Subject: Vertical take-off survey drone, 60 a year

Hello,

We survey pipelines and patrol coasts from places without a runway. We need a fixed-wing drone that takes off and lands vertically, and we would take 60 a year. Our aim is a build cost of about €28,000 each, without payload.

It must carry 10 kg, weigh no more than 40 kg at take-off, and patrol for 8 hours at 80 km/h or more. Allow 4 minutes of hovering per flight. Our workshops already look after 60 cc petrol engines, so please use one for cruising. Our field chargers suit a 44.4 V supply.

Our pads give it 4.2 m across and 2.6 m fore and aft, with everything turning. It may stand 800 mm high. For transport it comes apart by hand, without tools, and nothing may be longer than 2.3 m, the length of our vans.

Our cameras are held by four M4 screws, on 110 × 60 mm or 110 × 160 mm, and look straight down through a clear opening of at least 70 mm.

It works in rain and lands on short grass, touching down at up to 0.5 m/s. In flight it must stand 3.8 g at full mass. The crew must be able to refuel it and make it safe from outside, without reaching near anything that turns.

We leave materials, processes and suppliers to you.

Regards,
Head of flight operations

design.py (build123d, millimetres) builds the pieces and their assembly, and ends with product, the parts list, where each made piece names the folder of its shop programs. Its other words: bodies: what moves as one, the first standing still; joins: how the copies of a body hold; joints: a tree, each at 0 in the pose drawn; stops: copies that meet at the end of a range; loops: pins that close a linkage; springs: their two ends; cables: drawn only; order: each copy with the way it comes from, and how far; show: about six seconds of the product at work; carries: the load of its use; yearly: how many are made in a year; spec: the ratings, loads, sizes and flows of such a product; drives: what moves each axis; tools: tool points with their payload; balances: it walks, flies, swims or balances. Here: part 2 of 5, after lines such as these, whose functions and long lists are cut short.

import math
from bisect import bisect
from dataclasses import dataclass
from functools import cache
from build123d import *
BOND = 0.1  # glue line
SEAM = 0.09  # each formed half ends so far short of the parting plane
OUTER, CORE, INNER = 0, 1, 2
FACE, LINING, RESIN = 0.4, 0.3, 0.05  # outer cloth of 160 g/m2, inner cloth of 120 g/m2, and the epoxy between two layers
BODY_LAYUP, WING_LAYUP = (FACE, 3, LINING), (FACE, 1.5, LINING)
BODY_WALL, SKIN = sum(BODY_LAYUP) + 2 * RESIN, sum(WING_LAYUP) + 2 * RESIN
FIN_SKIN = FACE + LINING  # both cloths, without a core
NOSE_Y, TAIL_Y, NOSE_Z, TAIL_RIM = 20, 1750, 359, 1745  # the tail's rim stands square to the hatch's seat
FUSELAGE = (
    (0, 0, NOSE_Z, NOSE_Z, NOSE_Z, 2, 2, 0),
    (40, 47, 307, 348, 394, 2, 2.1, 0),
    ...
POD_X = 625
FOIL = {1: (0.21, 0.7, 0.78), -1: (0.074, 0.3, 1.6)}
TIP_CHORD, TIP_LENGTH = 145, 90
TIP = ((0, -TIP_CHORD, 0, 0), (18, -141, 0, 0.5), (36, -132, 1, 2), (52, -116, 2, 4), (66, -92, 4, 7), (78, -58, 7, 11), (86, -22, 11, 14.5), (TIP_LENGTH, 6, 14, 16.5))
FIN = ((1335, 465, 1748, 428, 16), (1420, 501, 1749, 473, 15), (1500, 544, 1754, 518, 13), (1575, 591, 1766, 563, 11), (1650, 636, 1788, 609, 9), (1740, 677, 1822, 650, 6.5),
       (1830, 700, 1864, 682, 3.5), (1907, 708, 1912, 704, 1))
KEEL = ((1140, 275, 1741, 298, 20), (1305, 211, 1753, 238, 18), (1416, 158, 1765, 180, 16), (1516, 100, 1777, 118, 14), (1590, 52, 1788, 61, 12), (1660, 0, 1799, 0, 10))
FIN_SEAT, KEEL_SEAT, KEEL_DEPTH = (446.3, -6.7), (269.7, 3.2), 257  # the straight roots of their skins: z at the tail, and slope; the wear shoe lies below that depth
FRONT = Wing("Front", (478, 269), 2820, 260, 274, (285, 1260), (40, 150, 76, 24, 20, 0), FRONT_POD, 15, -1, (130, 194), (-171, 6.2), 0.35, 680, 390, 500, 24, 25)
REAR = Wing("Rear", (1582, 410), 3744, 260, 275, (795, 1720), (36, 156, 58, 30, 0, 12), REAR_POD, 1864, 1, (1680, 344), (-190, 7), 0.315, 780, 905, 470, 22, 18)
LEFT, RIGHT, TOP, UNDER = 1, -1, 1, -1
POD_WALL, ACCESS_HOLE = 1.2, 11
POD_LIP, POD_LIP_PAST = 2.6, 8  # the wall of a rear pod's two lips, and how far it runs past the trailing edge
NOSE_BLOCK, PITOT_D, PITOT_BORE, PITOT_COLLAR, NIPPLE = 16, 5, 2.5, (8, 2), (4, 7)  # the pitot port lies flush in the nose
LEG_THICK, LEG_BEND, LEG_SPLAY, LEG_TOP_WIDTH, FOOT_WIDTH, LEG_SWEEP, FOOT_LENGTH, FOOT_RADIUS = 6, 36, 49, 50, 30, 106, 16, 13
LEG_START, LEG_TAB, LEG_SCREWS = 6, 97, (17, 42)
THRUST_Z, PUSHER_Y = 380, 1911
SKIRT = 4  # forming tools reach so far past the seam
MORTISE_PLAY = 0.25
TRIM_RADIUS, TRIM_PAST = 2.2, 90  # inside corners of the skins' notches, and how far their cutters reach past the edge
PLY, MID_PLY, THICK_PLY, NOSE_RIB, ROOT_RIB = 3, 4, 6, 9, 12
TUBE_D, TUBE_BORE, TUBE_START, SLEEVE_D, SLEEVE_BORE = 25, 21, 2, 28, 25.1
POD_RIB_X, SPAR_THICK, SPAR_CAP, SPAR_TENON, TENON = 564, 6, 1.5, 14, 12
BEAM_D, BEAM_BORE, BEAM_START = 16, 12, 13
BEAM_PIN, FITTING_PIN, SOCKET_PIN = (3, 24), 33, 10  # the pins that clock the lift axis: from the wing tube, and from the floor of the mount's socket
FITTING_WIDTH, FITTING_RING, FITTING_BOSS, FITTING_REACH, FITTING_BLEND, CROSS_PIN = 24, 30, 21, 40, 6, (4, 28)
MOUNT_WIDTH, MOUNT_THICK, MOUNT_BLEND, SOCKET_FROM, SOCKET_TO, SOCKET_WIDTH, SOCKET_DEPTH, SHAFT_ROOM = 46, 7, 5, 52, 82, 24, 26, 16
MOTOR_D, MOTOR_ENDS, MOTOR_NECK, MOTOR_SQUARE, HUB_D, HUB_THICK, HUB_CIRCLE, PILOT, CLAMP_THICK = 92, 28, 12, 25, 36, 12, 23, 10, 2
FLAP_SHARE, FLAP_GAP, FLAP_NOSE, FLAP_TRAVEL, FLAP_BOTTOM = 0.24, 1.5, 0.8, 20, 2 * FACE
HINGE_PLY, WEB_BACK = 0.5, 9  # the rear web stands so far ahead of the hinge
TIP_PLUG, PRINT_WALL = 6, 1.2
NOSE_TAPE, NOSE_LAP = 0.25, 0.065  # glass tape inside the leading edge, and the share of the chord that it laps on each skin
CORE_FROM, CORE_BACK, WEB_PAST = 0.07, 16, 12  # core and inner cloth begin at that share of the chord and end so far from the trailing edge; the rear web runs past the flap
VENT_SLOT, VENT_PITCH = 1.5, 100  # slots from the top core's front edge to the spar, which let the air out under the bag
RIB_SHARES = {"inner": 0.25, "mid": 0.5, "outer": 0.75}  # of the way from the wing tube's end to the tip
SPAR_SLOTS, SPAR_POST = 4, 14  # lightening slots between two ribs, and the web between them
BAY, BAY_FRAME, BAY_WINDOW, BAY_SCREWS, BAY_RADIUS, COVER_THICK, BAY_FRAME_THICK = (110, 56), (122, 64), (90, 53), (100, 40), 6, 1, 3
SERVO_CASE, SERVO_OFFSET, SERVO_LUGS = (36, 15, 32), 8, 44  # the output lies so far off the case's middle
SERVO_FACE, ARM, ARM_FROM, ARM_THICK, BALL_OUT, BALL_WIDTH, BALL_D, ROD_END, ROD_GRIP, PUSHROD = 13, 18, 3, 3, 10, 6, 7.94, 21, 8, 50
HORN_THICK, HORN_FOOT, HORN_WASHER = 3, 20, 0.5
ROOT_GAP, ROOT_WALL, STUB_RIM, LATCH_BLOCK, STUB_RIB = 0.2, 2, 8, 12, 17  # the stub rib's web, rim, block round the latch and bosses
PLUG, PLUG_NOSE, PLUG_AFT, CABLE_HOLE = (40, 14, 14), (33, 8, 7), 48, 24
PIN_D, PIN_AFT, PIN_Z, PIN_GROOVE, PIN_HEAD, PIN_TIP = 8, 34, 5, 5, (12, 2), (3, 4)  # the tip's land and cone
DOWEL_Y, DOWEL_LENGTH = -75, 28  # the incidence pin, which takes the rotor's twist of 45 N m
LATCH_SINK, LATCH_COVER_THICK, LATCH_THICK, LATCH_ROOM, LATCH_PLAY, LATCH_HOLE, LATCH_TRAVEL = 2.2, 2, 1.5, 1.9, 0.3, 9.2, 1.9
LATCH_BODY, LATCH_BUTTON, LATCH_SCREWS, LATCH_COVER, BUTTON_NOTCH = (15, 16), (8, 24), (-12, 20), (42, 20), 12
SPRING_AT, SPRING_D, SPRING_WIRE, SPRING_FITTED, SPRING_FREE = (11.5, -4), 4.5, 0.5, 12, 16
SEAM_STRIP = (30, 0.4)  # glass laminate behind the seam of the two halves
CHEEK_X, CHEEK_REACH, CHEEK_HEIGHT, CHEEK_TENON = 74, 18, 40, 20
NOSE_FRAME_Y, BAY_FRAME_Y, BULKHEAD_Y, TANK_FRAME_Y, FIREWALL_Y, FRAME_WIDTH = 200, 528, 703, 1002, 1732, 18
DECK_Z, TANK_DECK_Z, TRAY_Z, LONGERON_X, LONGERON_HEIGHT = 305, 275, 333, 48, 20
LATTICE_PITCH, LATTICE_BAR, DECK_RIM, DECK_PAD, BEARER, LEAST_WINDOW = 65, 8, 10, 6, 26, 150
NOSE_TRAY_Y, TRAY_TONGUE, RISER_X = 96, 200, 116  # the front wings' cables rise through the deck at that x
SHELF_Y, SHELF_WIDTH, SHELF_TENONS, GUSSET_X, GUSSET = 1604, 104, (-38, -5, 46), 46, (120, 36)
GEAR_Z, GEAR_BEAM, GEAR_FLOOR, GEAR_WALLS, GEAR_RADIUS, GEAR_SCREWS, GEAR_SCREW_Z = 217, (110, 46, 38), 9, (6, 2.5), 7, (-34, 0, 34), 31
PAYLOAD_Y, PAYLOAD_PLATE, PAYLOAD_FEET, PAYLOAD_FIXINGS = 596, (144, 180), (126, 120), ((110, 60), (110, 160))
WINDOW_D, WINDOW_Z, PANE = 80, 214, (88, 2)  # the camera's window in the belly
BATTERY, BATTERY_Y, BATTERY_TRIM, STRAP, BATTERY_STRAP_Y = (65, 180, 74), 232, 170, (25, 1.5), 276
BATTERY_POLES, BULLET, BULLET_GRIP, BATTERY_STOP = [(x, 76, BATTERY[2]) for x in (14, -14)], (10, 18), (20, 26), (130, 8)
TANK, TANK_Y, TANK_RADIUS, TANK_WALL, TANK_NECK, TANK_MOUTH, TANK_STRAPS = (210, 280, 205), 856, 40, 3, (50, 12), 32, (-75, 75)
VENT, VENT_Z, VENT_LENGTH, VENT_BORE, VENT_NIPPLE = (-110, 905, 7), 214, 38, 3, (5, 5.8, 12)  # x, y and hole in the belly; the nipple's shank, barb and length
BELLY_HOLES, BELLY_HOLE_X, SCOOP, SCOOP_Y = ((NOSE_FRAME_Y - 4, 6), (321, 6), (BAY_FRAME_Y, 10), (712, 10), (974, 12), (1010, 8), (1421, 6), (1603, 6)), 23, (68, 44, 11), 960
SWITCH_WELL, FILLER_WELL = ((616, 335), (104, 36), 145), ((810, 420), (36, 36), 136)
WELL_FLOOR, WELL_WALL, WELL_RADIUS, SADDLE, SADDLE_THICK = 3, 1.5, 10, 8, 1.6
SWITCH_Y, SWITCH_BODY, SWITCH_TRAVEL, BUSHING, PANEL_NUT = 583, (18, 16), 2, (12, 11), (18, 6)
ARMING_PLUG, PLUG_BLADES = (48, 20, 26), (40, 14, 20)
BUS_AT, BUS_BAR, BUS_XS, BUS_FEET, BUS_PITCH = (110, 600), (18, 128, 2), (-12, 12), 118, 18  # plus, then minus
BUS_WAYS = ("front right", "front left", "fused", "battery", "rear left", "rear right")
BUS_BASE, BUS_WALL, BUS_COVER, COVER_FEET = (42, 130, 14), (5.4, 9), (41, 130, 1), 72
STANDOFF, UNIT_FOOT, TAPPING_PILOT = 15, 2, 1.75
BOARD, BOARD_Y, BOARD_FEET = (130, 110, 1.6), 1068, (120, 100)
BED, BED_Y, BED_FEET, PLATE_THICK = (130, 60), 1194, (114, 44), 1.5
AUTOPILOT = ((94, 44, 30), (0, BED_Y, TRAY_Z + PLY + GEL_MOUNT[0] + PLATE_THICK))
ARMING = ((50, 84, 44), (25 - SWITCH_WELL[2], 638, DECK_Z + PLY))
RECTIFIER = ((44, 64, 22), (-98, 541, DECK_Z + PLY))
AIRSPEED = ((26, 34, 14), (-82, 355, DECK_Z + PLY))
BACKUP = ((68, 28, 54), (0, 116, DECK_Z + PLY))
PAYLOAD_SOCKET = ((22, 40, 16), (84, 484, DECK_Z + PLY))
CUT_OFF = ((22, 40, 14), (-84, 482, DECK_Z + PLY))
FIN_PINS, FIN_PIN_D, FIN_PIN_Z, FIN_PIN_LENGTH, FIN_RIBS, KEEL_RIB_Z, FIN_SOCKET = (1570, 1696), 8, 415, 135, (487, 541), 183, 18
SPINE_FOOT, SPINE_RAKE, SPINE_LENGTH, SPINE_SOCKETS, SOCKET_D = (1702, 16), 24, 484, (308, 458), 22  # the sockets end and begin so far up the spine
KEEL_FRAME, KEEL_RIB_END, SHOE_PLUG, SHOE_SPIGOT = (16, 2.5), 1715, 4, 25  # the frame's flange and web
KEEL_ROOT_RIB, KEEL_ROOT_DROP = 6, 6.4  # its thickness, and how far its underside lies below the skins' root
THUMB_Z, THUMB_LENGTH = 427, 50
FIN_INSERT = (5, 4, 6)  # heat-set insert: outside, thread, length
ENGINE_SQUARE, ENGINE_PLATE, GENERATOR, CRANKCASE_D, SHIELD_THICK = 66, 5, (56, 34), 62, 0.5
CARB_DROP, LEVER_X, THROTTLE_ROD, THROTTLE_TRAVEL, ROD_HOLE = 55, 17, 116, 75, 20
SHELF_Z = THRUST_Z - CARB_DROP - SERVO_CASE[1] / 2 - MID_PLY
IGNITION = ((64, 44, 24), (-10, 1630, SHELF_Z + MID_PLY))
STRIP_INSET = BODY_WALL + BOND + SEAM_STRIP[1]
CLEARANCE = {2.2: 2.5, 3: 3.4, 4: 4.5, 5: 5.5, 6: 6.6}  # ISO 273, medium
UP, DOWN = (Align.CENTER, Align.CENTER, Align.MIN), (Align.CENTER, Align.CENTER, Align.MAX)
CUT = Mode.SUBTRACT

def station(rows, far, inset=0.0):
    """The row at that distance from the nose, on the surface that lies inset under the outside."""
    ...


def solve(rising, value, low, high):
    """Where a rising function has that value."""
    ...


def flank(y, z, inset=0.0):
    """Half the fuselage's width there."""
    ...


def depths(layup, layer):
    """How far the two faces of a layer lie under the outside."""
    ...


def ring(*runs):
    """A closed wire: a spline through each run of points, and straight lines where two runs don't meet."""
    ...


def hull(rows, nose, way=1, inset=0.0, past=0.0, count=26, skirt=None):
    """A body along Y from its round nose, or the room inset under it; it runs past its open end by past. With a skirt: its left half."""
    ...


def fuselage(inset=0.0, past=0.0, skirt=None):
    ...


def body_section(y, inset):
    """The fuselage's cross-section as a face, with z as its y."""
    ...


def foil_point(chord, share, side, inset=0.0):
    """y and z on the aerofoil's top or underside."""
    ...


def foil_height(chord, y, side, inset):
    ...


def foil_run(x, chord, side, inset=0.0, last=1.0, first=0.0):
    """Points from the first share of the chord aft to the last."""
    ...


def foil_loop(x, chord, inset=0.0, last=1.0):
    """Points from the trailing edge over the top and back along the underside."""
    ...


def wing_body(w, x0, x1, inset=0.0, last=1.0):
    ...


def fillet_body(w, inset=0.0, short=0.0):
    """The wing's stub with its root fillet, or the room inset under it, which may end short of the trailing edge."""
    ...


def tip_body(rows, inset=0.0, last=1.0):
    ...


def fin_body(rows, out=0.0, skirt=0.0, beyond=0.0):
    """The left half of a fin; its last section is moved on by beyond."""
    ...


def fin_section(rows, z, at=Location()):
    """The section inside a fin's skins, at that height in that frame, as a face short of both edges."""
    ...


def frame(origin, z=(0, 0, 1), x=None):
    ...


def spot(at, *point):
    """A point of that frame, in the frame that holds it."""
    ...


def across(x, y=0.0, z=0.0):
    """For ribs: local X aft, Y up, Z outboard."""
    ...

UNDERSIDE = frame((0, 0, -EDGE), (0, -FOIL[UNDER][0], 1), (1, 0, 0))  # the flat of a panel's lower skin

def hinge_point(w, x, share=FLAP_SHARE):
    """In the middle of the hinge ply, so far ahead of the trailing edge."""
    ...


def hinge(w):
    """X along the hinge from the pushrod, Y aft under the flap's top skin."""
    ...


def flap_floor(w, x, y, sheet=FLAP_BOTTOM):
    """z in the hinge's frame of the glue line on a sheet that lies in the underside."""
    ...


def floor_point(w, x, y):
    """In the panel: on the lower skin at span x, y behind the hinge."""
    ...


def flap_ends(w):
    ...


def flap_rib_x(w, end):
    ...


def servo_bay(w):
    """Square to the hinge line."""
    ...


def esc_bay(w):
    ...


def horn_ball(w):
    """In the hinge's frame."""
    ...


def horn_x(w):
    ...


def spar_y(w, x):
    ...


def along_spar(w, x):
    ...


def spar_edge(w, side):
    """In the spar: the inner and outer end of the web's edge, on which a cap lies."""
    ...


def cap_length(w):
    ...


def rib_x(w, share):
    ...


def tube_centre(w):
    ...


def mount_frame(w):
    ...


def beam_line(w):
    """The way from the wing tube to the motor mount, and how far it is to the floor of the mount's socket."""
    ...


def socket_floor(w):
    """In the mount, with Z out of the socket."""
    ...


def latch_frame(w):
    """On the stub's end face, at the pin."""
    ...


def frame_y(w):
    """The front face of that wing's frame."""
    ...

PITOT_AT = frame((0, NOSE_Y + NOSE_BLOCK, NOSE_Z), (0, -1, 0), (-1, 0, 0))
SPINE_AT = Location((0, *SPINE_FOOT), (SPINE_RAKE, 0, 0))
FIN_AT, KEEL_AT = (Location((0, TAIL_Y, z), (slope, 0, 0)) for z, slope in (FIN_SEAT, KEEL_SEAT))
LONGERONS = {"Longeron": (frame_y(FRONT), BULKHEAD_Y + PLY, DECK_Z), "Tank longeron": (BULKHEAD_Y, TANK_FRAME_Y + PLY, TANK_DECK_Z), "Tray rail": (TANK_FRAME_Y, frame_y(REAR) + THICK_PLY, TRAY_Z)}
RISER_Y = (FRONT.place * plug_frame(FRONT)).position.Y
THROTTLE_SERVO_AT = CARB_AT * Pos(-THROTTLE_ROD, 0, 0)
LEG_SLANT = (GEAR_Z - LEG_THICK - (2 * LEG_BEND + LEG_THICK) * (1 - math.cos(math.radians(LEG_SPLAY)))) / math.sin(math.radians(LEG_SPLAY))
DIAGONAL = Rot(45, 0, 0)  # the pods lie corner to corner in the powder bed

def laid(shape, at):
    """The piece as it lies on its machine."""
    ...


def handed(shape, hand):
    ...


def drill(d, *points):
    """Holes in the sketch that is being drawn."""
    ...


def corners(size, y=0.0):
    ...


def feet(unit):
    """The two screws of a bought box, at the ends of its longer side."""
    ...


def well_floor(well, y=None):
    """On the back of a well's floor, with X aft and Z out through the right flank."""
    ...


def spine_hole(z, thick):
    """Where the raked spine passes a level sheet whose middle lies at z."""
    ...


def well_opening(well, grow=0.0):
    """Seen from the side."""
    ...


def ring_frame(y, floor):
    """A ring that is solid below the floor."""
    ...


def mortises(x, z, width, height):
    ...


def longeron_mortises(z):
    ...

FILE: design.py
def make_rear_frame():
    y, z = frame_y(REAR) + THICK_PLY, tube_centre(REAR).Z
    with BuildPart() as former:
        with BuildSketch():
            add(body_section(y, FRAME_WIDTH / 2))
            with Locations((0, z)):
                Rectangle(400, CHEEK_TENON + 14, mode=Mode.INTERSECT)
            add(ring_frame(y, TRAY_Z))
            add(mortises(CHEEK_X, z, THICK_PLY, CHEEK_TENON), mode=CUT)
            add(longeron_mortises(TRAY_Z), mode=CUT)
            with Locations((0, TRAY_Z - 32)):
                SlotOverall(84, 36, mode=CUT)
        extrude(amount=THICK_PLY)
    return former.part


FIREWALL_HOLES = {"left lead": (58, 365), "right lead": (-58, 365), "fuel": (-20, 297), "pickup": (-58, 398)}
GROMMET = (10, 7, 14, 2)  # hole, bore, flange and its thickness


FIREWALL_SCREWS = [(hand * x, z) for x, z in ((51, 422), (36, 295)) for hand in (LEFT, RIGHT)]
TAIL_RING, TAIL_LUG = 15, 9


def make_tail_frame():
    with BuildPart() as former:
        with BuildSketch():
            add(body_section(FIREWALL_Y, BODY_WALL + 2 * BOND))
            add(body_section(FIREWALL_Y, TAIL_RING), mode=CUT)
            add(drill(2 * TAIL_LUG, *FIREWALL_SCREWS))
            with Locations((0, THUMB_Z - 1)):
                RectangleRounded(FIN_SOCKET + 6, 26, 4)
            add(drill(CLEARANCE[4], *FIREWALL_SCREWS, (0, THUMB_Z)), mode=CUT)
        extrude(amount=THICK_PLY)
    return former.part


def make_firewall(thick=THICK_PLY):
    """Comes out aft with the engine, ignition and throttle servo on it."""
    with BuildPart() as wall:
        with BuildSketch():
            add(body_section(TAIL_Y, BODY_WALL + 1))
            add(drill(GENERATOR[0] + 10, (0, THRUST_Z)), mode=CUT)
            add(drill(CLEARANCE[6], *corners((ENGINE_SQUARE, ENGINE_SQUARE), THRUST_Z)), mode=CUT)
            add(drill(ROD_HOLE, (LEVER_X + BALL_OUT, THRUST_Z - CARB_DROP - ARM + 1)), mode=CUT)
            add(drill(GROMMET[0], *FIREWALL_HOLES.values()), mode=CUT)
            add(drill(CLEARANCE[4], *FIREWALL_SCREWS, (0, THUMB_Z)), mode=CUT)
            if thick == THICK_PLY:
                with Locations(*((x, SHELF_Z + MID_PLY / 2) for x in SHELF_TENONS)):
                    Rectangle(TENON + BOND, MID_PLY + MORTISE_PLAY, mode=CUT)
                add(mortises(GUSSET_X, SHELF_Z + MID_PLY + GUSSET[1] - TENON, MID_PLY, 2 * TENON), mode=CUT)
        extrude(amount=thick)
    return wall.part


def make_heat_shield():
    """Clamped to the firewall by the engine's buffers."""
    return make_firewall(SHIELD_THICK)


def make_sleeve_cheek():
    with BuildPart() as cheek:
        with BuildSketch():
            Circle(CHEEK_HEIGHT / 2)
            Rectangle(CHEEK_REACH, CHEEK_HEIGHT, align=(Align.MIN, Align.CENTER))
            Rectangle(CHEEK_REACH + THICK_PLY, CHEEK_TENON, align=(Align.MIN, Align.CENTER))
            Circle((SLEEVE_D + 2 * BOND) / 2, mode=CUT)
        extrude(amount=THICK_PLY)
    return cheek.part


TANK_STRAP_YS = [TANK_Y + y for y in TANK_STRAPS]


def make_longeron(name):
    start, end, _ = LONGERONS[name]
    with BuildPart() as longeron:
        with BuildSketch():
            Rectangle(end - start, LONGERON_HEIGHT, align=(Align.MIN, Align.MAX))
            with Locations(*((y - start, 0) for y in (BATTERY_STRAP_Y + BATTERY_TRIM, *TANK_STRAP_YS))):
                Rectangle(STRAP[0] + 2, 2 * STRAP[1] + 1, mode=CUT)
        extrude(amount=PLY)
    return longeron.part


def floor_outline(start, end, z, margin=0.0):
    """From flank to flank, for a level sheet that lies on z."""
    ys = [start + margin + (end - start - 2 * margin) * k / 8 for k in range(9)]
    side = [(min(flank(y, z + up, BODY_WALL + BOND) for up in (0, PLY)) - margin, y) for y in ys]
    return Face(ring(side, [(-x, y) for x, y in side[::-1]]))


def strap_slots(width, y):
    return mortises(width / 2 + 2.1, y, 4, STRAP[0] + 2)


def lattice_floor(start, end, z, holes, bearers=(), width=BEARER):
    """A diagonal lattice, which carries shear, with a rim, a band over each longeron, a pad round each hole and a bearer across it under each load."""
    with BuildSketch() as windows:
        add(floor_outline(start, end, z, DECK_RIM))
        with GridLocations(2 * LONGERON_X, 0, 2, 1):
            Rectangle(DECK_RIM, 2 * end, mode=CUT)
        for angle in (45, -45):
            with Locations(Location((0, (start + end) / 2), angle)):
                with GridLocations(LATTICE_PITCH, 0, 9, 1):
                    Rectangle(LATTICE_BAR, 600, mode=CUT)
        for hole in holes.faces():
            add(Face(hole.outer_wire().offset_2d(DECK_PAD)), mode=CUT)
        for y in bearers:
            with Locations((0, y)):
                Rectangle(400, width, mode=CUT)
    with BuildPart() as floor:
        with BuildSketch():
            add(floor_outline(start, end, z))
            add([window for window in windows.faces() if window.area > LEAST_WINDOW and not window.inner_wires()], mode=CUT)
            add(holes, mode=CUT)
        extrude(amount=PLY)
    return floor.part


def make_deck():
    """The payload looks down through it, between the bus bars on the left and the arming unit on the right."""
    with BuildSketch() as holes:
        add(drill(WINDOW_D + 10, (0, PAYLOAD_Y)))
        add(drill(CABLE_HOLE, (-RISER_X, RISER_Y), (RISER_X, RISER_Y)))
        add(strap_slots(2 * BATTERY[0] + 1, BATTERY_STRAP_Y + BATTERY_TRIM))
        add(drill(CLEARANCE[4], *corners(PAYLOAD_FEET, PAYLOAD_Y)))
        add(drill(CLEARANCE[3], *(p for unit in (ARMING, RECTIFIER, AIRSPEED, PAYLOAD_SOCKET, CUT_OFF) for p in feet(unit))))
    return lattice_floor(frame_y(FRONT) + THICK_PLY, BULKHEAD_Y, DECK_Z, holes.sketch, [PAYLOAD_Y + i * PAYLOAD_FEET[1] / 2 for i in (-1, 1)])


def make_tank_deck():
    with BuildSketch() as holes:
        add([strap_slots(TANK[0], y) for y in TANK_STRAP_YS])
        add(drill(2 * VENT[2], VENT[:2]))
    return lattice_floor(BULKHEAD_Y + PLY, TANK_FRAME_Y, TANK_DECK_Z, holes.sketch, TANK_STRAP_YS, STRAP[0] + 2 * LATTICE_BAR)


STANDOFFS = corners(BOARD_FEET, BOARD_Y)


def make_avionics_tray():
    with BuildSketch() as holes:
        add(drill(CLEARANCE[3], *STANDOFFS))
        add(drill(CLEARANCE[4], *corners(BED_FEET, BED_Y)))
    return lattice_floor(TANK_FRAME_Y + PLY, frame_y(REAR), TRAY_Z, holes.sketch)


def make_nose_tray():
    """Carries the lift packs and, ahead of them, the backup battery."""
    with BuildPart() as tray:
        with BuildSketch():
            add(floor_outline(NOSE_TRAY_Y, frame_y(FRONT), DECK_Z))
            with Locations((0, frame_y(FRONT))):
                Rectangle(TRAY_TONGUE, 2 * THICK_PLY)
            add([strap_slots(2 * BATTERY[0] + 1, BATTERY_STRAP_Y), strap_slots(BACKUP[0][0], BACKUP[1][1])], mode=CUT)
            with Locations((0, (NOSE_FRAME_Y + frame_y(FRONT)) / 2)):
                RectangleRounded(80, 100, 15, mode=CUT)
        extrude(amount=PLY)
    return tray.part


def servo_lugs(at):
    """The two screws of a servo, on the side that it lies on."""
    return [at * frame((i * SERVO_LUGS / 2 - SERVO_OFFSET, -SERVO_CASE[1] / 2, -SERVO_CASE[2] / 2), (0, -1, 0)) for i in (-1, 1)]


def make_engine_shelf():
    with BuildPart() as shelf:
        with BuildSketch():
            with Locations((0, SHELF_Y)):
                Rectangle(SHELF_WIDTH, FIREWALL_Y - SHELF_Y, align=(Align.CENTER, Align.MIN))
            with Locations(*((x, FIREWALL_Y) for x in SHELF_TENONS)):
                Rectangle(TENON, 2 * THICK_PLY)
            with Locations((LEVER_X + BALL_OUT, FIREWALL_Y)):
                RectangleRounded(18, 104, 4, mode=CUT)
            add(mortises(GUSSET_X, FIREWALL_Y + 2 * TENON - GUSSET[0], MID_PLY, TENON), mode=CUT)
            add(drill(CLEARANCE[3], *feet(IGNITION), *(tuple(at.position)[:2] for at in servo_lugs(THROTTLE_SERVO_AT))), mode=CUT)
        extrude(amount=MID_PLY)
    return shelf.part


def make_shelf_gusset():
    """From the corner of shelf and firewall, with a tenon into each."""
    length, height = GUSSET
    with BuildPart() as gusset:
        with BuildSketch():
            Polygon((0, 0), (0, height), (-length, THICK_PLY), (-length, 0), align=None)
            with Locations((0, height)):
                Rectangle(THICK_PLY, 2 * TENON, align=(Align.MIN, Align.MAX))
            with Locations((2 * TENON - length, 0)):
                Rectangle(TENON, 2 * MID_PLY)
        extrude(amount=MID_PLY)
    return gusset.part


PAYLOAD_HOLES = [p for size in PAYLOAD_FIXINGS for p in corners(size)]


def make_payload_plate():
    """The load is screwed from above into its nut plates, and looks down through the middle."""
    with BuildPart() as plate:
        with BuildSketch():
            RectangleRounded(*PAYLOAD_PLATE, 10)
            add(drill(CLEARANCE[4], *corners(PAYLOAD_FEET), *PAYLOAD_HOLES), mode=CUT)
            Circle(WINDOW_D / 2, mode=CUT)
            with GridLocations(0, PAYLOAD_FEET[1], 1, 2):
                SlotOverall(70, 30, mode=CUT)
        extrude(amount=MID_PLY)
    return plate.part


def make_window_frame():
    """Bonded into the belly across the seam; the pane is bonded on to its seat."""
    with BuildPart() as rim:
        with Locations((0, PAYLOAD_Y, WINDOW_Z + PANE[1])):
            Cylinder(PANE[0] / 2 + WELL_WALL + SADDLE, 20, align=DOWN)
        add(fuselage(BODY_WALL + SADDLE_THICK, 10, SKIRT), mode=CUT)
        with Locations((0, PAYLOAD_Y, WINDOW_Z + PANE[1])):
            Cylinder(PANE[0] / 2 + WELL_WALL, 20, align=DOWN)
        split(bisect_by=Plane.YZ)
        add(fuselage(BODY_WALL + BOND, 10, SKIRT), mode=Mode.INTERSECT)
        mirror(about=Plane.YZ)
        with Locations((0, PAYLOAD_Y, WINDOW_Z + PANE[1])):
            CounterBoreHole(WINDOW_D / 2, PANE[0] / 2 + 3 * BOND, PANE[1], 20)
    return rim.part


def make_window_pane():
    with BuildPart() as pane:
        Cylinder(PANE[0] / 2, PANE[1], align=UP)
    return pane.part


def make_autopilot_bed():
    with BuildPart() as bed:
        with BuildSketch():
            RectangleRounded(*BED, 8)
            RectangleRounded(64, 30, 6, mode=CUT)
            add(drill(CLEARANCE[4], *corners(BED_FEET)), mode=CUT)
            add(drill(CLEARANCE[3], *((x, 0) for x, _ in feet(AUTOPILOT))), mode=CUT)
        extrude(amount=PLATE_THICK)
    return bed.part


def make_bus_bar():
    """Each lead's ring lug is screwed to it; the battery comes in at the middle."""
    with BuildPart() as bar:
        with BuildSketch():
            RectangleRounded(*BUS_BAR[:2], 3)
            add(drill(CLEARANCE[2.2], (0, -BUS_FEET / 2), (0, BUS_FEET / 2)), mode=CUT)
            with GridLocations(0, BUS_PITCH, 1, len(BUS_WAYS)):
                Circle(CLEARANCE[6] / 2, mode=CUT)
        extrude(amount=BUS_BAR[2])
    return bar.part


BAR_SCREWS = [(x, i * BUS_FEET / 2) for x in BUS_XS for i in (-1, 1)]
COVER_SCREWS = [(0, i * COVER_FEET / 2) for i in (-1, 1)]


def make_bus_base():
    """A wall parts the two bars, and hexagon pockets keep their nuts; no plastic lies in a screwed contact."""
    with BuildPart() as base:
        with BuildSketch():
            RectangleRounded(*BUS_BASE[:2], 3)
        extrude(amount=BUS_BASE[2])
        Box(BUS_WALL[0], BUS_BASE[1], BUS_BASE[2] + BUS_WALL[1], align=UP)
        with BuildSketch(Plane.XY.offset(BUS_BASE[2])):
            with GridLocations(BUS_XS[1] - BUS_XS[0], BUS_PITCH, 2, len(BUS_WAYS)):
                RegularPolygon(LOCK_NUTS[6][0] / 2 + 0.2, 6, major_radius=False)
        extrude(amount=-LOCK_NUTS[6][2] - 0.3, mode=CUT)
        with GridLocations(BUS_XS[1] - BUS_XS[0], BUS_PITCH, 2, len(BUS_WAYS)):
            Hole(CLEARANCE[6] / 2)
        with Locations(*((*p, BUS_BASE[2]) for p in BAR_SCREWS), *((*p, BUS_BASE[2] + BUS_WALL[1]) for p in COVER_SCREWS)):
            Hole(TAPPING_PILOT / 2, 10)
    return base.part


def make_bus_cover():
    """Keeps a dropped tool or screw off the two bars; the lugs' sleeved barrels stand beside it."""
    with BuildPart() as cover:
        with BuildSketch():
            RectangleRounded(*BUS_COVER[:2], 5)
            add(drill(CLEARANCE[2.2], *COVER_SCREWS), mode=CUT)
        extrude(amount=BUS_COVER[2])
    return cover.part


def make_battery_stop():
    with BuildPart() as stop:
        Box(*BATTERY_STOP, THICK_PLY, align=UP)
    return stop.part


def make_power_board():
    with BuildPart() as board:
        with BuildSketch():
            Rectangle(*BOARD[:2])
            add(drill(3.2, *corners(BOARD_FEET)), mode=CUT)
        extrude(amount=BOARD[2])
    return board.part


def tank_body(inset=0.0):
    with BuildPart() as body:
        with Locations((0, 0, TANK[2] / 2)):
            Box(*(size - 2 * inset for size in TANK))
        fillet(body.edges(), TANK_RADIUS - inset)
        with Locations((0, 0, TANK[2] - inset)):
            Cylinder(TANK_NECK[0] / 2 - inset, TANK_NECK[1], align=UP)
        root, rim = body.edges().filter_by(lambda e: e.is_closed and e.length > 1).sort_by(Axis.Z)
        fillet(rim, 6 - inset)
        fillet(root, 3 + inset)
    return body.part


def make_tank():
    """10 litres and 0.4 of air, on the centre of gravity; it lifts out through the hatch."""
    outside, room = tank_body(), tank_body(TANK_WALL)
    with BuildPart() as tank:
        add(outside)
        add(room, mode=CUT)
        with Locations((0, 0, TANK[2] + TANK_NECK[1])):
            Hole(TANK_MOUTH / 2, 2 * TANK_WALL)
    return tank.part


def make_nose_block():
    with BuildPart() as block:
        with Locations((0, NOSE_Y, NOSE_Z)):
            Box(100, 2 * NOSE_BLOCK, 200, align=(Align.MIN, Align.CENTER, Align.CENTER))
        add(fuselage(FACE + BOND, 10, SKIRT), mode=Mode.INTERSECT)
        mirror(about=Plane.YZ)
        with Locations(PITOT_AT):
            Hole(PITOT_D / 2 + BOND)
    return block.part


def make_tank_vent():
    """A barbed nipple with a saddle flange, bonded into the belly. It ends below the tank and the exhaust stubs, nearly 900 ahead of the stubs."""
    shank, barb, length = VENT_NIPPLE
    with BuildPart() as vent:
        with Locations((*VENT[:2], VENT_Z)):
            Cylinder(VENT[2] / 2 + SADDLE, VENT_LENGTH + length, align=UP)
        add(fuselage(BODY_WALL + BOND), mode=Mode.INTERSECT)
        add(fuselage(BODY_WALL + SADDLE_THICK), mode=CUT)
        with Locations((*VENT[:2], VENT_Z + VENT_LENGTH)):
            Cylinder(VENT[2] / 2 - 2 * BOND, VENT_LENGTH, align=DOWN)
            Cylinder(shank / 2, length / 2, align=UP)
            with Locations((0, 0, length / 2)):
                Cone(barb / 2, shank / 2 - BOND, length / 2, align=UP)
            Hole(VENT_BORE / 2)
    return vent.part


def make_well(well):
    """A cup with a saddle flange, bonded into the right flank."""
    with BuildPart() as cup:
        with BuildSketch(Plane.YZ.offset(-well[2])):
            add(well_opening(well, SADDLE))
        extrude(amount=-50)
        add(fuselage(BODY_WALL + SADDLE_THICK), mode=CUT)
        with BuildSketch(Plane.YZ.offset(-well[2])):
            add(well_opening(well, WELL_WALL))
        extrude(amount=-50)
        add(fuselage(BODY_WALL + BOND), mode=Mode.INTERSECT)
        with BuildSketch(Plane.YZ.offset(-well[2] - WELL_FLOOR)):
            add(well_opening(well))
        extrude(amount=-50, mode=CUT)
        with Locations(well_floor(well, SWITCH_Y if well is SWITCH_WELL else None)):
            Cylinder(BUSHING[0] / 2 + 2 * BOND, WELL_FLOOR, align=UP, mode=CUT)
        if well is SWITCH_WELL:
            with Locations(well_floor(well, ARMING[1][1])):
                Box(ARMING_PLUG[0] + 1, ARMING_PLUG[1] + 1, WELL_FLOOR, align=UP, mode=CUT)
    return cup.part


def make_air_scoop():
    """Under the belly, open ahead: it blows air through the tank bay and out at the drains and the breather."""
    (width, length, depth), belly = SCOOP, station(FUSELAGE, SCOOP_Y - NOSE_Y)[1]
    with BuildPart() as scoop:
        for wall, mode in ((0, Mode.ADD), (WELL_WALL, CUT)):
            with BuildSketch(across(0, SCOOP_Y, belly)):
                Polygon((0, wall - depth), (length / 2, wall - depth), (length - 2 * wall, 0), (length - 2 * wall, depth), (0, depth), align=None)
            extrude(amount=width / 2 - 2 * wall, both=True, mode=mode)
        add(fuselage(-2 * BOND), mode=CUT)
    return scoop.part


def make_pitot_port():
    """From the collar, which bears on the back of the nose block."""
    with BuildPart() as port:
        Cylinder(PITOT_D / 2, NOSE_BLOCK, align=UP)
        chamfer(port.edges().sort_by(Axis.Z)[-1], 0.3)
        Cylinder(PITOT_COLLAR[0] / 2, PITOT_COLLAR[1], align=DOWN)
        Cylinder(NIPPLE[0] / 2, PITOT_COLLAR[1] + NIPPLE[1], align=DOWN)
        Hole(PITOT_BORE / 2)
    return port.part


def gear_pocket():
    tapped_wall, end_wall = GEAR_WALLS
    with BuildSketch() as pocket:
        RectangleRounded(GEAR_BEAM[0] - 2 * end_wall, GEAR_BEAM[1] - 2 * tapped_wall, GEAR_RADIUS)
    return pocket.sketch


def make_gear_beam():
    """Bonded and screwed between the front frame and the gear frame."""
    with BuildPart() as beam:
        with BuildSketch():
            RectangleRounded(*GEAR_BEAM[:2], GEAR_RADIUS)
            add(drill(6, *((i * x, 0) for x in LEG_SCREWS for i in (-1, 1))), mode=CUT)  # M6
        extrude(amount=GEAR_BEAM[2])
        with BuildSketch(Plane.XY.offset(GEAR_FLOOR)):
            add(gear_pocket())
        extrude(amount=GEAR_BEAM[2], mode=CUT)
        with Locations(*(frame((x, way * GEAR_BEAM[1] / 2, GEAR_SCREW_Z), (0, way, 0)) for x in GEAR_SCREWS for way in (-1, 1))):
            Hole(5 / 2, GEAR_WALLS[0] + 1)  # M5
    return beam.part


def make_leg(hand):
    shoulder = Pos(LEG_START + LEG_TAB, 0, -LEG_THICK)
    slant = shoulder * Pos(0, 0, -LEG_BEND) * Rot(0, LEG_SPLAY, 0) * Pos(0, 0, LEG_BEND)
    ankle = slant * Pos(LEG_SLANT, -LEG_SWEEP, 0)
    sole = ankle * Pos(0, 0, LEG_BEND + LEG_THICK) * Rot(0, -LEG_SPLAY, 0) * Pos(0, 0, -LEG_BEND - LEG_THICK)
    with BuildPart() as leg:
        with BuildSketch(Plane.XY.offset(-LEG_THICK)):
            with Locations((LEG_START, 0)):
                Rectangle(LEG_TAB, LEG_TOP_WIDTH, align=(Align.MIN, Align.CENTER))
            add(drill(CLEARANCE[6], *((x, 0) for x in LEG_SCREWS)), mode=CUT)
        with BuildSketch(slant):
            Polygon((0, LEG_TOP_WIDTH / 2), (0, -LEG_TOP_WIDTH / 2), (LEG_SLANT, -LEG_SWEEP - FOOT_WIDTH / 2), (LEG_SLANT, FOOT_WIDTH / 2 - LEG_SWEEP), align=None)
        with BuildSketch(sole) as foot:
            Rectangle(FOOT_LENGTH, FOOT_WIDTH, align=(Align.MIN, Align.CENTER))
            fillet(foot.vertices().group_by(Axis.X)[-1], FOOT_RADIUS)
        extrude(amount=LEG_THICK)
        for at, width, centre, way in ((shoulder, LEG_TOP_WIDTH, -LEG_BEND, 1), (ankle, FOOT_WIDTH, LEG_BEND + LEG_THICK, -1)):
            with BuildSketch(at * across(0)):
                Rectangle(width, LEG_THICK, align=(Align.CENTER, Align.MIN))
            revolve(axis=Axis(spot(at, 0, 0, centre), (0, way, 0)), revolution_arc=LEG_SPLAY)
    return handed(leg.part, hand)


# ---------------------------------------------------------------- fins
@cache
def fin_shell(rows):
    with BuildPart() as shell:
        add(fin_body(rows, FIN_SKIN, 0, 0.5 * (rows is FIN)))
        with Locations(FIN_AT if rows is FIN else KEEL_AT * Pos(0, 0, -KEEL_DEPTH)):
            Box(100, 1400, 400 if rows is FIN else KEEL_DEPTH, align=UP, mode=Mode.INTERSECT)
        add(fin_body(rows, 0, SKIRT), mode=CUT)
    return shell.part


def make_fin_skin(rows, hand):
    return handed(fin_shell(rows), hand)

def make_fin_rib(z):
    outline = fin_section(FIN, z + PLY)
    with BuildPart() as rib:
        with BuildSketch():
            add(outline)
            add(drill(FIN_PIN_D + BOND, *((0, y) for y in FIN_PINS)), mode=CUT)
        extrude(amount=PLY)
    return rib.part


def make_keel_frame():
    """A flanged ring in the plane of the tail's leg, which it holds at belly and back: 75 N of drift at the shoe are 170 and 95 N here."""
    flange, web = KEEL_FRAME
    left = (Align.MIN, Align.CENTER, Align.MIN)
    with BuildPart() as relief:
        with Locations(SPINE_AT):
            Box(SEAM_STRIP[0] / 2 + 0.5, 2 * SOCKET_D, 600, align=left)
        add(fuselage(STRIP_INSET + BOND, 10, SKIRT), mode=CUT)
    with BuildPart() as former:
        for width, depth in ((flange, STRIP_INSET + PRINT_WALL), (web, FRAME_WIDTH)):
            with Locations(SPINE_AT):
                Box(200, width, 600, align=left)
            add(fuselage(depth, 10, SKIRT), mode=CUT)
        for end, align in zip(SPINE_SOCKETS, (DOWN, UP)):
            with Locations(SPINE_AT * Pos(0, 0, end)):
                Cylinder(SOCKET_D / 2, 60, align=align)
        split(bisect_by=Plane.YZ)
        add(fuselage(BODY_WALL + BOND, 10, SKIRT), mode=Mode.INTERSECT)
        add(relief.part, mode=CUT)
        mirror(about=Plane.YZ)
        with Locations(SPINE_AT):
            Cylinder(BEAM_D / 2 + BOND, SPINE_LENGTH, align=UP, mode=CUT)
    return laid(former.part, SPINE_AT.inverse())


def make_keel_rib():
    outline = fin_section(KEEL, KEEL_RIB_Z)
    with BuildPart() as rib:
        with BuildSketch():
            add(outline)
            add(spine_hole(KEEL_RIB_Z + PLY / 2, PLY), mode=CUT)
            with Locations((0, KEEL_RIB_END)):
                Rectangle(40, 100, align=(Align.CENTER, Align.MIN), mode=CUT)
        extrude(amount=PLY)
    return rib.part


def make_keel_root_rib():
    """Closes the lower fin's root, and gives it a wide land on the belly."""
    outline = fin_section(KEEL, -KEEL_ROOT_DROP, KEEL_AT)
    spine = Plane(KEEL_AT.inverse() * SPINE_AT)
    with BuildPart() as rib:
        with BuildSketch():
            add(outline)
            with Locations((0, spine.origin.Y - (spine.origin.Z + KEEL_ROOT_RIB / 2) * spine.z_dir.Y / spine.z_dir.Z)):
                SlotOverall(BEAM_D + KEEL_ROOT_RIB, BEAM_D + 1, rotation=90, mode=CUT)
        extrude(amount=KEEL_ROOT_RIB)
    return rib.part


def make_wear_shoe():
    """The lower fin's foot, with a plug between its skins."""
    with BuildPart() as shoe:
        for out, top in ((FIN_SKIN, -BOND), (-BOND, SHOE_PLUG)):
            add(fin_body(KEEL, out, SKIRT))
            with Locations(KEEL_AT * Pos(0, 0, top - KEEL_DEPTH)):
                Box(50, 400, 50, align=(Align.MIN, Align.CENTER, Align.MAX), mode=Mode.INTERSECT)
        mirror(about=Plane.YZ)
        with Locations(SPINE_AT):  # seat and spigot for the spine
            Cylinder(BEAM_D / 2 - 0.5, 2 * SHOE_PLUG, align=DOWN)
            Cylinder(BEAM_D / 2 + BOND, SHOE_SPIGOT, align=UP, mode=CUT)
            Cylinder(BEAM_BORE / 2 - BOND, SHOE_SPIGOT, align=UP)
        chamfer(shoe.faces().sort_by(Axis.Z)[-1].edges(), 0.8)
    return shoe.part


def make_fin_socket():
    """Bonded under the back and to the tail frame, which backs its insert. The fin's pins stand in it."""
    end = FIREWALL_Y - THICK_PLY - BOND
    with BuildPart() as socket:
        with Locations((0, end, FIN_PIN_Z - 3)):
            Box(FIN_SOCKET, end - FIN_PINS[0] + FIN_SOCKET / 2, 80, align=(Align.CENTER, Align.MAX, Align.MIN))
        add(fuselage(BODY_WALL + 2 * BOND), mode=Mode.INTERSECT)
        with BuildSketch(across(0, sum(FIN_PINS) / 2, FIN_PIN_Z)):
            RectangleRounded(FIN_PINS[1] - FIN_PINS[0] - 18, 62, 14)
        extrude(amount=FIN_SOCKET, both=True, mode=CUT)
        with Locations(*((0, y, FIN_PIN_Z) for y in FIN_PINS)):
            Cylinder(FIN_PIN_D / 2 + 0.15, 80, align=UP, mode=CUT)
        with Locations(frame((0, end, THUMB_Z), (0, 1, 0))):
            CounterBoreHole(CLEARANCE[4] / 2, FIN_INSERT[0] / 2, FIN_INSERT[2] + 1, THUMB_LENGTH)
    return socket.part


def make_fin_pin():
    """The thumb screw passes right through the rear pin, which is drilled through the socket."""
    rod = make_rod(FIN_PIN_D, FIN_PIN_LENGTH)
    with BuildPart() as pin:
        add(rod)
        with Locations(frame((0, FIN_PIN_D / 2, THUMB_Z - FIN_PIN_Z), (0, 1, 0))):
            Hole(CLEARANCE[4] / 2)
    return pin.part


# ---------------------------------------------------------------- wing roots
def latch_outline(play=0.0, travel=0.0):
    with BuildSketch() as outline:
        with Locations((0, travel / 2)):
            Rectangle(LATCH_BODY[0] + 2 * play, LATCH_BODY[1] + travel)
        Rectangle(LATCH_BUTTON[0] + 2 * play, LATCH_BUTTON[1], align=(Align.CENTER, Align.MAX))
        with Locations((0, -LATCH_BODY[1] / 2)):
            Rectangle(SPRING_AT[0] + 3 + play, LATCH_BODY[1] / 2 + SPRING_AT[1] + travel + play, align=Align.MIN)
    return outline.sketch


@cache
def stub_rib(w):
    """Shuts the root fillet at the wing joint and houses the latch. It passes the rotor's twist from the incidence pin to the sleeve and the fillet."""
    face, latch = w.root - ROOT_GAP, latch_frame(w)
    plate = LATCH_SINK + LATCH_COVER_THICK
    with BuildPart() as room:
        add(wing_body(w, face - STUB_RIB, face - ROOT_WALL, SKIN, 0.9))
        with Locations(across(face - STUB_RIM)):
            Box(800, 200, STUB_RIB, align=DOWN)
        with Locations(latch * Pos(sum(LATCH_SCREWS) / 2, 0, 0)):
            Box(LATCH_COVER[0] + 4, 200, LATCH_BLOCK, align=DOWN, mode=CUT)
        with Locations(across(face, w.tube[0] + PLUG_AFT)):
            Box(PLUG[0] + 3 * STUB_RIM, 200, STUB_RIM, align=DOWN, mode=CUT)
        for at, d in ((w.tube, SLEEVE_D + 5), ((DOWEL_Y, PIN_Z), 2 * PIN_D)):
            with Locations(across(face, *at)):
                Cylinder(d / 2, 2 * STUB_RIB, align=DOWN, mode=CUT)
                Box(0.7 * d, 200, STUB_RIM, align=DOWN, mode=CUT)
    with BuildPart() as rib:
        with Locations(across(face, -2 * ROOT_WALL)):
            Box(400, 100, STUB_RIB, align=(Align.MAX, Align.CENTER, Align.MAX))
        add(w.place.inverse() * fillet_body(w, FACE + BOND), mode=Mode.INTERSECT)
        add(room.part, mode=CUT)
        with BuildSketch(across(face, *w.tube)):
            Circle(SLEEVE_D / 2 + BOND)
            with Locations((PLUG_AFT, 0)):
                Rectangle(PLUG[0] + 2 * BOND, PLUG[1] + 2 * BOND)
        extrude(amount=-STUB_RIB, mode=CUT)
        with BuildSketch(latch):
            with Locations((sum(LATCH_SCREWS) / 2, 0)):
                RectangleRounded(LATCH_COVER[0] + 0.5, LATCH_COVER[1] + 0.5, 5)
        extrude(amount=-plate, mode=CUT)
        with BuildSketch(latch):
            add(latch_outline(LATCH_PLAY, LATCH_TRAVEL))
        extrude(amount=-plate - LATCH_ROOM, mode=CUT)
        with Locations(across(face, DOWEL_Y, PIN_Z)):
            CounterSinkHole(PIN_D / 2 + 0.13, PIN_D / 2 + 1, STUB_RIB + 1, 90)
        with Locations(latch):
            Hole(PIN_D / 2 + LATCH_PLAY)
            with Locations((SPRING_AT[0], SPRING_AT[1] + SPRING_FITTED / 2)):
                Box(SPRING_D + 0.6, SPRING_FITTED, plate + LATCH_ROOM / 2 + SPRING_D / 2 + 0.3, align=DOWN, mode=CUT)
            with Locations(*((y, 0) for y in LATCH_SCREWS)):
                Hole(TAPPING_PILOT / 2)
    return rib.part


def make_stub_rib(w, hand):
    return handed(stub_rib(w), hand)


def make_latch_plate():
    with BuildPart() as plate:
        with BuildSketch() as outline:
            add(latch_outline())
            fillet(outline.vertices().group_by(Axis.Y)[0], 2)
            with Locations(SPRING_AT):
                Rectangle(2.6, 6)
            add(drill(LATCH_HOLE, (0, -LATCH_TRAVEL)), mode=CUT)
        extrude(amount=LATCH_THICK)
    return plate.part


def make_latch_cover():
    with BuildPart() as cover:
        with BuildSketch():
            with Locations((sum(LATCH_SCREWS) / 2, 0)):
                RectangleRounded(*LATCH_COVER, 5)
            Circle(PIN_D / 2 + LATCH_PLAY, mode=CUT)
            add(drill(CLEARANCE[2.2], *((y, 0) for y in LATCH_SCREWS)), mode=CUT)
            with Locations((SPRING_AT[0], SPRING_AT[1] + SPRING_FITTED / 2)):
                Rectangle(SPRING_D - 0.2, SPRING_FITTED, mode=CUT)
        extrude(amount=LATCH_COVER_THICK)
    return cover.part


def make_latch_spring():
    return make_tube(SPRING_D, SPRING_D - 2 * SPRING_WIRE, SPRING_FITTED)


PIN_NECK = BOND + ROOT_RIB + ROOT_GAP + LATCH_SINK + LATCH_COVER_THICK  # from under the head to the groove
PIN_GROOVE_WIDTH = 2.5
PIN_LENGTH = PIN_NECK + PIN_GROOVE_WIDTH + sum(PIN_TIP)


def make_latch_pin():
    r, groove = PIN_D / 2, PIN_GROOVE / 2
    with BuildPart() as pin:
        with BuildSketch(Plane.XZ):
            Polygon((0, -PIN_HEAD[1]), (PIN_HEAD[0] / 2, -PIN_HEAD[1]), (PIN_HEAD[0] / 2, 0), (r, 0), (r, PIN_NECK), (groove, PIN_NECK), (groove, PIN_NECK + PIN_GROOVE_WIDTH),
                    (r, PIN_NECK + PIN_GROOVE_WIDTH), (r, PIN_LENGTH - PIN_TIP[1]), (r / 2, PIN_LENGTH), (0, PIN_LENGTH), align=None)
        revolve(axis=Axis.Z)
    return pin.part


# ---------------------------------------------------------------- wing panels
def skin_openings(w, side, layer):
    """Seen from above: the flap, the way out for the pod's beam and leads, and the two bays. Core and inner cloth stop at the rear web and round the bays' frames."""
    if layer == OUTER:
        ends, bay = w.flap, BAY
        front = [hinge_point(w, x).Y - 0.5 if side == TOP else floor_point(w, x, 1 - WEB_BACK).Y for x in ends]
    else:
        ends, bay, ahead = (w.flap[0] - WEB_PAST, w.flap[1] + WEB_PAST), BAY_FRAME, WEB_BACK + PLY + 1.5
        front = [hinge_point(w, x).Y - ahead if side == TOP else floor_point(w, x, -ahead).Y for x in ends]
    nose = -w.chord(POD_X)
    if w is REAR:
        way_out = [(-31, TRIM_PAST), (-31, -45), (-10, -64), (-10, -92), (10, -92), (10, TRIM_PAST)]
    elif side == UNDER:
        way_out = [(-34, nose - TRIM_PAST), (14, nose - TRIM_PAST), (14, nose + 40), (-14, nose + 40), (-34, nose + 24)]
    else:
        way_out = [(-34, nose - TRIM_PAST), (14, nose - TRIM_PAST), (14, nose + 5), (-34, nose + 2)]
    with BuildSketch() as openings:
        Polygon((ends[0], TRIM_PAST), (ends[0], front[0]), (ends[1], front[1]), (ends[1], TRIM_PAST), align=None)
        with Locations((POD_X, 0)):
            Polygon(*way_out, align=None)
        fillet(openings.vertices(), TRIM_RADIUS)
        if side == TOP and layer == CORE:
            with Locations(*((x, spar_y(w, x)) for x in range(w.root + VENT_PITCH, round(w.end) - VENT_PITCH // 2, VENT_PITCH))):
                Rectangle(VENT_SLOT, TRIM_PAST, align=(Align.CENTER, Align.MAX))
        if side == UNDER:
            with Locations(*(Location(tuple(at.position)[:2], at.orientation.Z) for at in (servo_bay(w), esc_bay(w)))):
                RectangleRounded(bay[0] + 0.8, bay[1] + 0.8, BAY_RADIUS)
    return openings.sketch


def layer_shares(w, x, layer):
    """Where a layer begins and ends on the chord."""
    return (0, 1) if layer == OUTER else (CORE_FROM, 1 - CORE_BACK / w.chord(x))


@cache
def wing_skin(w, side, layer):
    sections = []
    for x in (w.root + BOND, w.end - BOND):
        first, last = layer_shares(w, x, layer)
        outside, inside = ([Vector(x, p.Y, side * max(side * p.Z, SEAM)) for p in foil_run(x, w.chord(x), side, inset, FOIL[side][1], first)] for inset in depths(WING_LAYUP, layer))
        sections.append(ring(outside, [(x, *foil_point(w.chord(x), last, side, inset)) for inset in depths(WING_LAYUP, layer)], inside[::-1]))
    with BuildPart() as skin:
        add(Solid.make_loft(sections, ruled=True))
        with BuildSketch():
            add(skin_openings(w, side, layer))
        extrude(amount=40, both=True, mode=CUT)
    return skin.part


def make_wing_skin(w, side, hand, layer):
    return handed(wing_skin(w, side, layer), hand)


def nose_section(w, x):
    """The band behind the outer cloths round the leading edge."""
    outside, inside = (foil_loop(x, w.chord(x), FACE + BOND + inset, NOSE_LAP)[::2] for inset in (0, NOSE_TAPE))
    return ring(outside, inside[::-1])


def make_nose_tape(w, hand):
    """Laps both skins from the root rib to the tip, and so closes the torsion box."""
    with BuildPart() as tape:
        add(Solid.make_loft([nose_section(w, x) for x in (w.root + ROOT_RIB + 1, w.end - TIP_PLUG - 1)], ruled=True))
        for side in (TOP, UNDER):
            with BuildSketch():
                add(skin_openings(w, side, OUTER))
            extrude(amount=side * 40, mode=CUT)
    return handed(tape.part, hand)


def rib_outline(w, x):
    """Inside the skins at x, as far aft as the rear web where there is one."""
    with BuildSketch() as outline:
        add(Face(ring([(p.Y, p.Z) for p in foil_loop(x, w.chord(x), SKIN + BOND / 2, 0.9)])))
        if w.flap[0] < x < w.flap[1]:
            top, low = (spot(hinge(w), x - MID_PLY - w.servo_x, -WEB_BACK - PLY - BOND, z) for z in (10, -40))
            Polygon((top.Y, top.Z), (low.Y, low.Z), (0, low.Z), (0, top.Z), align=None, mode=CUT)
    return outline.sketch


def root_pins(w):
    return (PIN_AFT - w.root_chord, PIN_Z), (DOWEL_Y, PIN_Z)


def make_root_rib(w):
    """Its pins and plug are bonded with the panel on its stub, so that they line up."""
    with BuildPart() as rib:
        with BuildSketch():
            add(rib_outline(w, w.root + BOND + ROOT_RIB))
            add(drill(TUBE_D + BOND, w.tube), mode=CUT)
            add(drill(PIN_D + BOND, *root_pins(w)), mode=CUT)
            with Locations((w.tube[0] + PLUG_AFT, w.tube[1])):
                Rectangle(PLUG[0] + BOND, PLUG[1] + BOND, mode=CUT)
        extrude(amount=ROOT_RIB)
    return rib.part


def make_pod_rib(w):
    with BuildPart() as rib:
        with BuildSketch():
            add(rib_outline(w, POD_RIB_X + THICK_PLY))
            add(drill(TUBE_D + BOND, w.tube), mode=CUT)
            with Locations((w.tube[0] - 32, 5), (esc_bay(w).position.Y, 5)):
                SlotOverall(24, 12, mode=CUT)
            with Locations((spar_y(w, POD_RIB_X + THICK_PLY / 2), w.tube[1])):
                Rectangle(SPAR_THICK + 0.6, SPAR_TENON + BOND, mode=CUT)
        extrude(amount=THICK_PLY)
    return rib.part


def make_nose_rib(w):
    """Ties the outer end of the wing tube to the spar."""
    back = spar_y(w, w.nose_rib) - SPAR_THICK / 2 - BOND / 2
    with BuildPart() as rib:
        with BuildSketch():
            add(rib_outline(w, w.nose_rib + NOSE_RIB))
            with Locations((back, w.tube[1])):
                Rectangle(300, 100, align=(Align.MIN, Align.CENTER), mode=CUT)
                Rectangle(SPAR_THICK, SPAR_TENON, align=(Align.MIN, Align.CENTER))
            add(drill(TUBE_D + BOND, w.tube), mode=CUT)
        extrude(amount=NOSE_RIB)
    return rib.part


def make_rib(w, which):
    """From the spar to the rear web."""
    x = rib_x(w, RIB_SHARES[which]) + PLY
    with BuildPart() as rib:
        with BuildSketch():
            add(rib_outline(w, x))
            with Locations((spar_y(w, x) + SPAR_THICK / 2 + BOND / 2, 0)):
                Rectangle(300, 100, align=(Align.MAX, Align.CENTER), mode=CUT)
        extrude(amount=PLY)
    return rib.part


def make_spar(w):
    """The web between two carbon caps; the pod rib and the nose rib pass its bending to the wing tube."""
    first, count = rib_x(w, RIB_SHARES["inner"]), len(RIB_SHARES) * SPAR_SLOTS - 1
    pitch = (w.end - first) / (count + 1)
    with BuildPart() as spar:
        with BuildSketch():
            Polygon(*spar_edge(w, UNDER), *spar_edge(w, TOP)[::-1], align=None)
            with Locations((1, w.tube[1])):
                Rectangle(THICK_PLY + 1, SPAR_TENON, align=(Align.MAX, Align.CENTER))
            with Locations((along_spar(w, w.nose_rib + NOSE_RIB / 2), w.tube[1])):
                Rectangle(NOSE_RIB + 0.8, SPAR_TENON + BOND, mode=CUT)
            if w is REAR:
                through = spot(w.place.inverse(), tube_centre(w) + beam_line(w)[0] * (spar_y(w, POD_X) - w.tube[0]))
                with Locations((along_spar(w, POD_X), through.Z)):
                    Rectangle(FITTING_WIDTH + 0.6, FITTING_BOSS + 0.3, mode=CUT)
            for k in range(count):
                x = first + (k + 0.5) * pitch
                top, low = (foil_height(w.chord(x), spar_y(w, x), side, SKIN + SPAR_CAP) for side in (TOP, UNDER))
                with Locations((along_spar(w, x), (top + low) / 2)):
                    SlotOverall(round(pitch - SPAR_POST), round((top - low) / 2), mode=CUT)
        extrude(amount=SPAR_THICK)
    return spar.part


def make_spar_cap(w):
    with BuildPart() as cap:
        Box(cap_length(w), SPAR_THICK, SPAR_CAP, align=(Align.MIN, Align.CENTER, Align.MIN))
    return cap.part


def hinge_web(w, y, past, sheet):
    """A strip under the hinge ply whose rear face lies y behind the hinge."""
    x0, x1 = flap_ends(w)[0] - w.servo_x - past, flap_ends(w)[1] - w.servo_x + past
    top = -(HINGE_PLY + BOND) / 2
    with BuildPart() as web:
        with BuildSketch():
            Polygon((x0, top), (x0, flap_floor(w, x0, y, sheet)), (x1, flap_floor(w, x1, y, sheet)), (x1, top), align=None)
        extrude(amount=PLY)
    return web.part


def make_rear_web(w):
    return hinge_web(w, -WEB_BACK, WEB_PAST, FACE)


def make_flap_spar(w):
    return hinge_web(w, FLAP_NOSE + PLY, -0.5, FLAP_BOTTOM)


def flap_sheet(w, front, short, thick):
    """In the plane of the flap's top: from front (y from the hinge) to short of the trailing edge."""
    (a, b), (c, d) = ([spot(hinge(w).inverse(), hinge_point(w, x, share)) for x in flap_ends(w)] for share in (FLAP_SHARE, 0))
    with BuildPart() as sheet:
        with BuildSketch():
            Polygon((a.X, front), (b.X, front), (d.X, d.Y - short), (c.X, c.Y - short), align=None)
        extrude(amount=thick)
    return sheet.part


def make_flap_top(w):
    return flap_sheet(w, FLAP_NOSE, 0.3, FACE)


def make_hinge_ply(w):
    """Aramid cloth under the top skins of wing and flap."""
    return flap_sheet(w, -WEB_BACK - PLY, 4, HINGE_PLY)


def make_flap_bottom(w):
    """A bead of filled resin closes the trailing edge; it is not drawn."""
    flat = lambda p: tuple(spot(UNDERSIDE.inverse(), p))[:2]
    x0, x1 = flap_ends(w)
    left, right = horn_x(w) - 0.2, horn_x(w) + HORN_THICK + 0.2
    with BuildPart() as sheet:
        with BuildSketch():
            Polygon(flat(floor_point(w, x0, FLAP_NOSE)), flat(floor_point(w, x1, FLAP_NOSE)), (x1, -1), (x0, -1), align=None)
            Polygon(*(flat(spot(hinge(w), x, y, flap_floor(w, x, y))) for x, y in ((left, -2), (right, -2), (right, HORN_FOOT + 1), (left, HORN_FOOT + 1))), align=None, mode=CUT)
        extrude(amount=FLAP_BOTTOM)
    return sheet.part


def flap_wedge(w, x):
    """The room in the flap behind its spar."""
    top, front = -(HINGE_PLY + BOND) / 2, FLAP_NOSE + PLY + BOND / 2
    back = solve(lambda y: flap_floor(w, x, y), top - 3, 0, 80)
    return (front, top), (front, flap_floor(w, x, front)), (back, top - 3), (back, top)


def make_flap_rib(w, end):
    with BuildPart() as rib:
        with BuildSketch():
            Polygon(*flap_wedge(w, flap_rib_x(w, end) + PLY), align=None)
        extrude(amount=PLY)
    return rib.part


def make_flap_horn(w):
    ball, wedge = horn_ball(w), flap_wedge(w, horn_x(w) + HORN_THICK)
    with BuildPart() as horn:
        with BuildSketch():
            Polygon(*wedge, align=None)
            Polygon(wedge[0], (wedge[1][0], wedge[1][1] - 2), (ball.Y - 4, ball.Z), (ball.Y + 3.6, ball.Z - 2), (HORN_FOOT, wedge[1][1] + 2), (HORN_FOOT, wedge[0][1]), align=None)
            with Locations((ball.Y, ball.Z)):
                Circle(4.5)
                Circle(3 / 2, mode=CUT)  # M3
        extrude(amount=HORN_THICK)
    return horn.part


@cache
def wing_tip():
    with BuildPart() as tip:
        add(tip_body(TIP))
        with BuildSketch(Plane.YZ):
            add(Face(ring([(p.Y, p.Z) for p in foil_loop(0, TIP_CHORD, SKIN + BOND, 0.85)])))
        extrude(amount=-TIP_PLUG)
        add(tip_body(((2, *TIP[0][1:]), *TIP[1:5]), PRINT_WALL + 0.2, 0.85), mode=CUT)
        with BuildSketch(across(-TIP_PLUG, -0.64 * TIP_CHORD, 4)):
            SlotOverall(72, 11)
        extrude(amount=TIP_PLUG + 3, mode=CUT)
    return tip.part


def make_wing_tip(hand):
    return handed(wing_tip(), hand)


@cache
def pod(w):
    """Where it runs out to a feather edge on the wing, it is bedded in filler."""
    motor = mount_frame(w)
    rooms = [hull(w.pod, w.pod_end, -w.way, POD_WALL, 2, 16)]
    if w is REAR:
        rooms = [split(rooms[0], Plane.ZX.offset(w.edge[0] + POD_LIP_PAST)), hull(w.pod, w.pod_end, -w.way, POD_LIP, 2, 16)]
    with BuildPart() as shell:
        with Locations((POD_X, 0, 0)):
            add(hull(w.pod, w.pod_end, -w.way, count=16))
            for room in rooms:
                add(room, mode=CUT)
        add(w.place * wing_body(w, POD_X - 80, POD_X + 80, -BOND, 1.002), mode=CUT)
        with Locations(motor * Pos(0, 0, -7)):
            Cylinder(MOTOR_D / 2 + 2, 40, align=DOWN, mode=CUT)
        with Locations(motor):
            with GridLocations(MOTOR_SQUARE, MOTOR_SQUARE, 2, 2):
                Cylinder(ACCESS_HOLE / 2, 40, align=UP, mode=CUT)
    return laid(shell.part, DIAGONAL * Pos(-motor.position))


def make_pod(w, hand):
    return handed(pod(w), hand)


def fitting_outline():
    with BuildSketch() as outline:
        Circle(FITTING_RING / 2)
        Rectangle(FITTING_REACH, FITTING_BOSS, align=(Align.MIN, Align.CENTER))
        fillet(outline.vertices().filter_by_position(Axis.X, 1, FITTING_RING / 2), FITTING_BLEND)
    return outline.sketch


def make_beam_fitting():
    with BuildPart() as fitting:
        with BuildSketch():
            add(fitting_outline())
            Circle((TUBE_D + BOND) / 2, mode=CUT)
        extrude(amount=FITTING_WIDTH / 2, both=True)
        chamfer([e for e in fitting.edges().filter_by(GeomType.CIRCLE) if e.is_closed], 0.4)
        with Locations(across(FITTING_REACH)):
            CounterSinkHole((BEAM_D + BOND) / 2, BEAM_D / 2 + 0.5, FITTING_REACH, 90)
        with Locations((FITTING_PIN, 0, 0)):
            Hole(BEAM_PIN[0] / 2 + 0.025)
        Cylinder(CROSS_PIN[0] / 2 + 0.025, 2 * FITTING_RING, rotation=(90, 0, 0), mode=CUT)
    return fitting.part


def mount_outline():
    half, neck = MOUNT_WIDTH / 2, SOCKET_WIDTH / 2
    with BuildSketch() as outline:
        Polygon((-half, -half), (half, -half), (half, half), (neck, SOCKET_FROM + 10), (neck, SOCKET_TO), (-neck, SOCKET_TO), (-neck, SOCKET_FROM + 10), (-half, half), align=None)
        fillet(outline.vertices().filter_by_position(Axis.Y, -half, SOCKET_TO - 1), 10)
    return outline.sketch


def make_motor_mount(w):
    """At the blend, 157 N of thrust and 5 N m from the hub give 27 +- 19 MPa."""
    with BuildPart() as mount:
        with BuildSketch():
            add(mount_outline())
            Circle(SHAFT_ROOM / 2, mode=CUT)
            add(drill(CLEARANCE[4], *corners((MOTOR_SQUARE, MOTOR_SQUARE))), mode=CUT)
        extrude(amount=w.socket)
        with BuildSketch(across(0, SOCKET_FROM, MOUNT_THICK)):
            RectangleRounded(2 * SOCKET_TO, w.socket, MOUNT_BLEND, align=(Align.MAX, Align.MIN))
        extrude(amount=MOUNT_WIDTH, both=True, mode=CUT)
        with Locations(socket_floor(w)):
            Cylinder((BEAM_D + BOND) / 2, 2 * SOCKET_DEPTH, align=UP, mode=CUT)
        with Locations(across(*spot(socket_floor(w), 0, 0, SOCKET_PIN))):
            Hole(BEAM_PIN[0] / 2 + 0.025)
    return mount.part
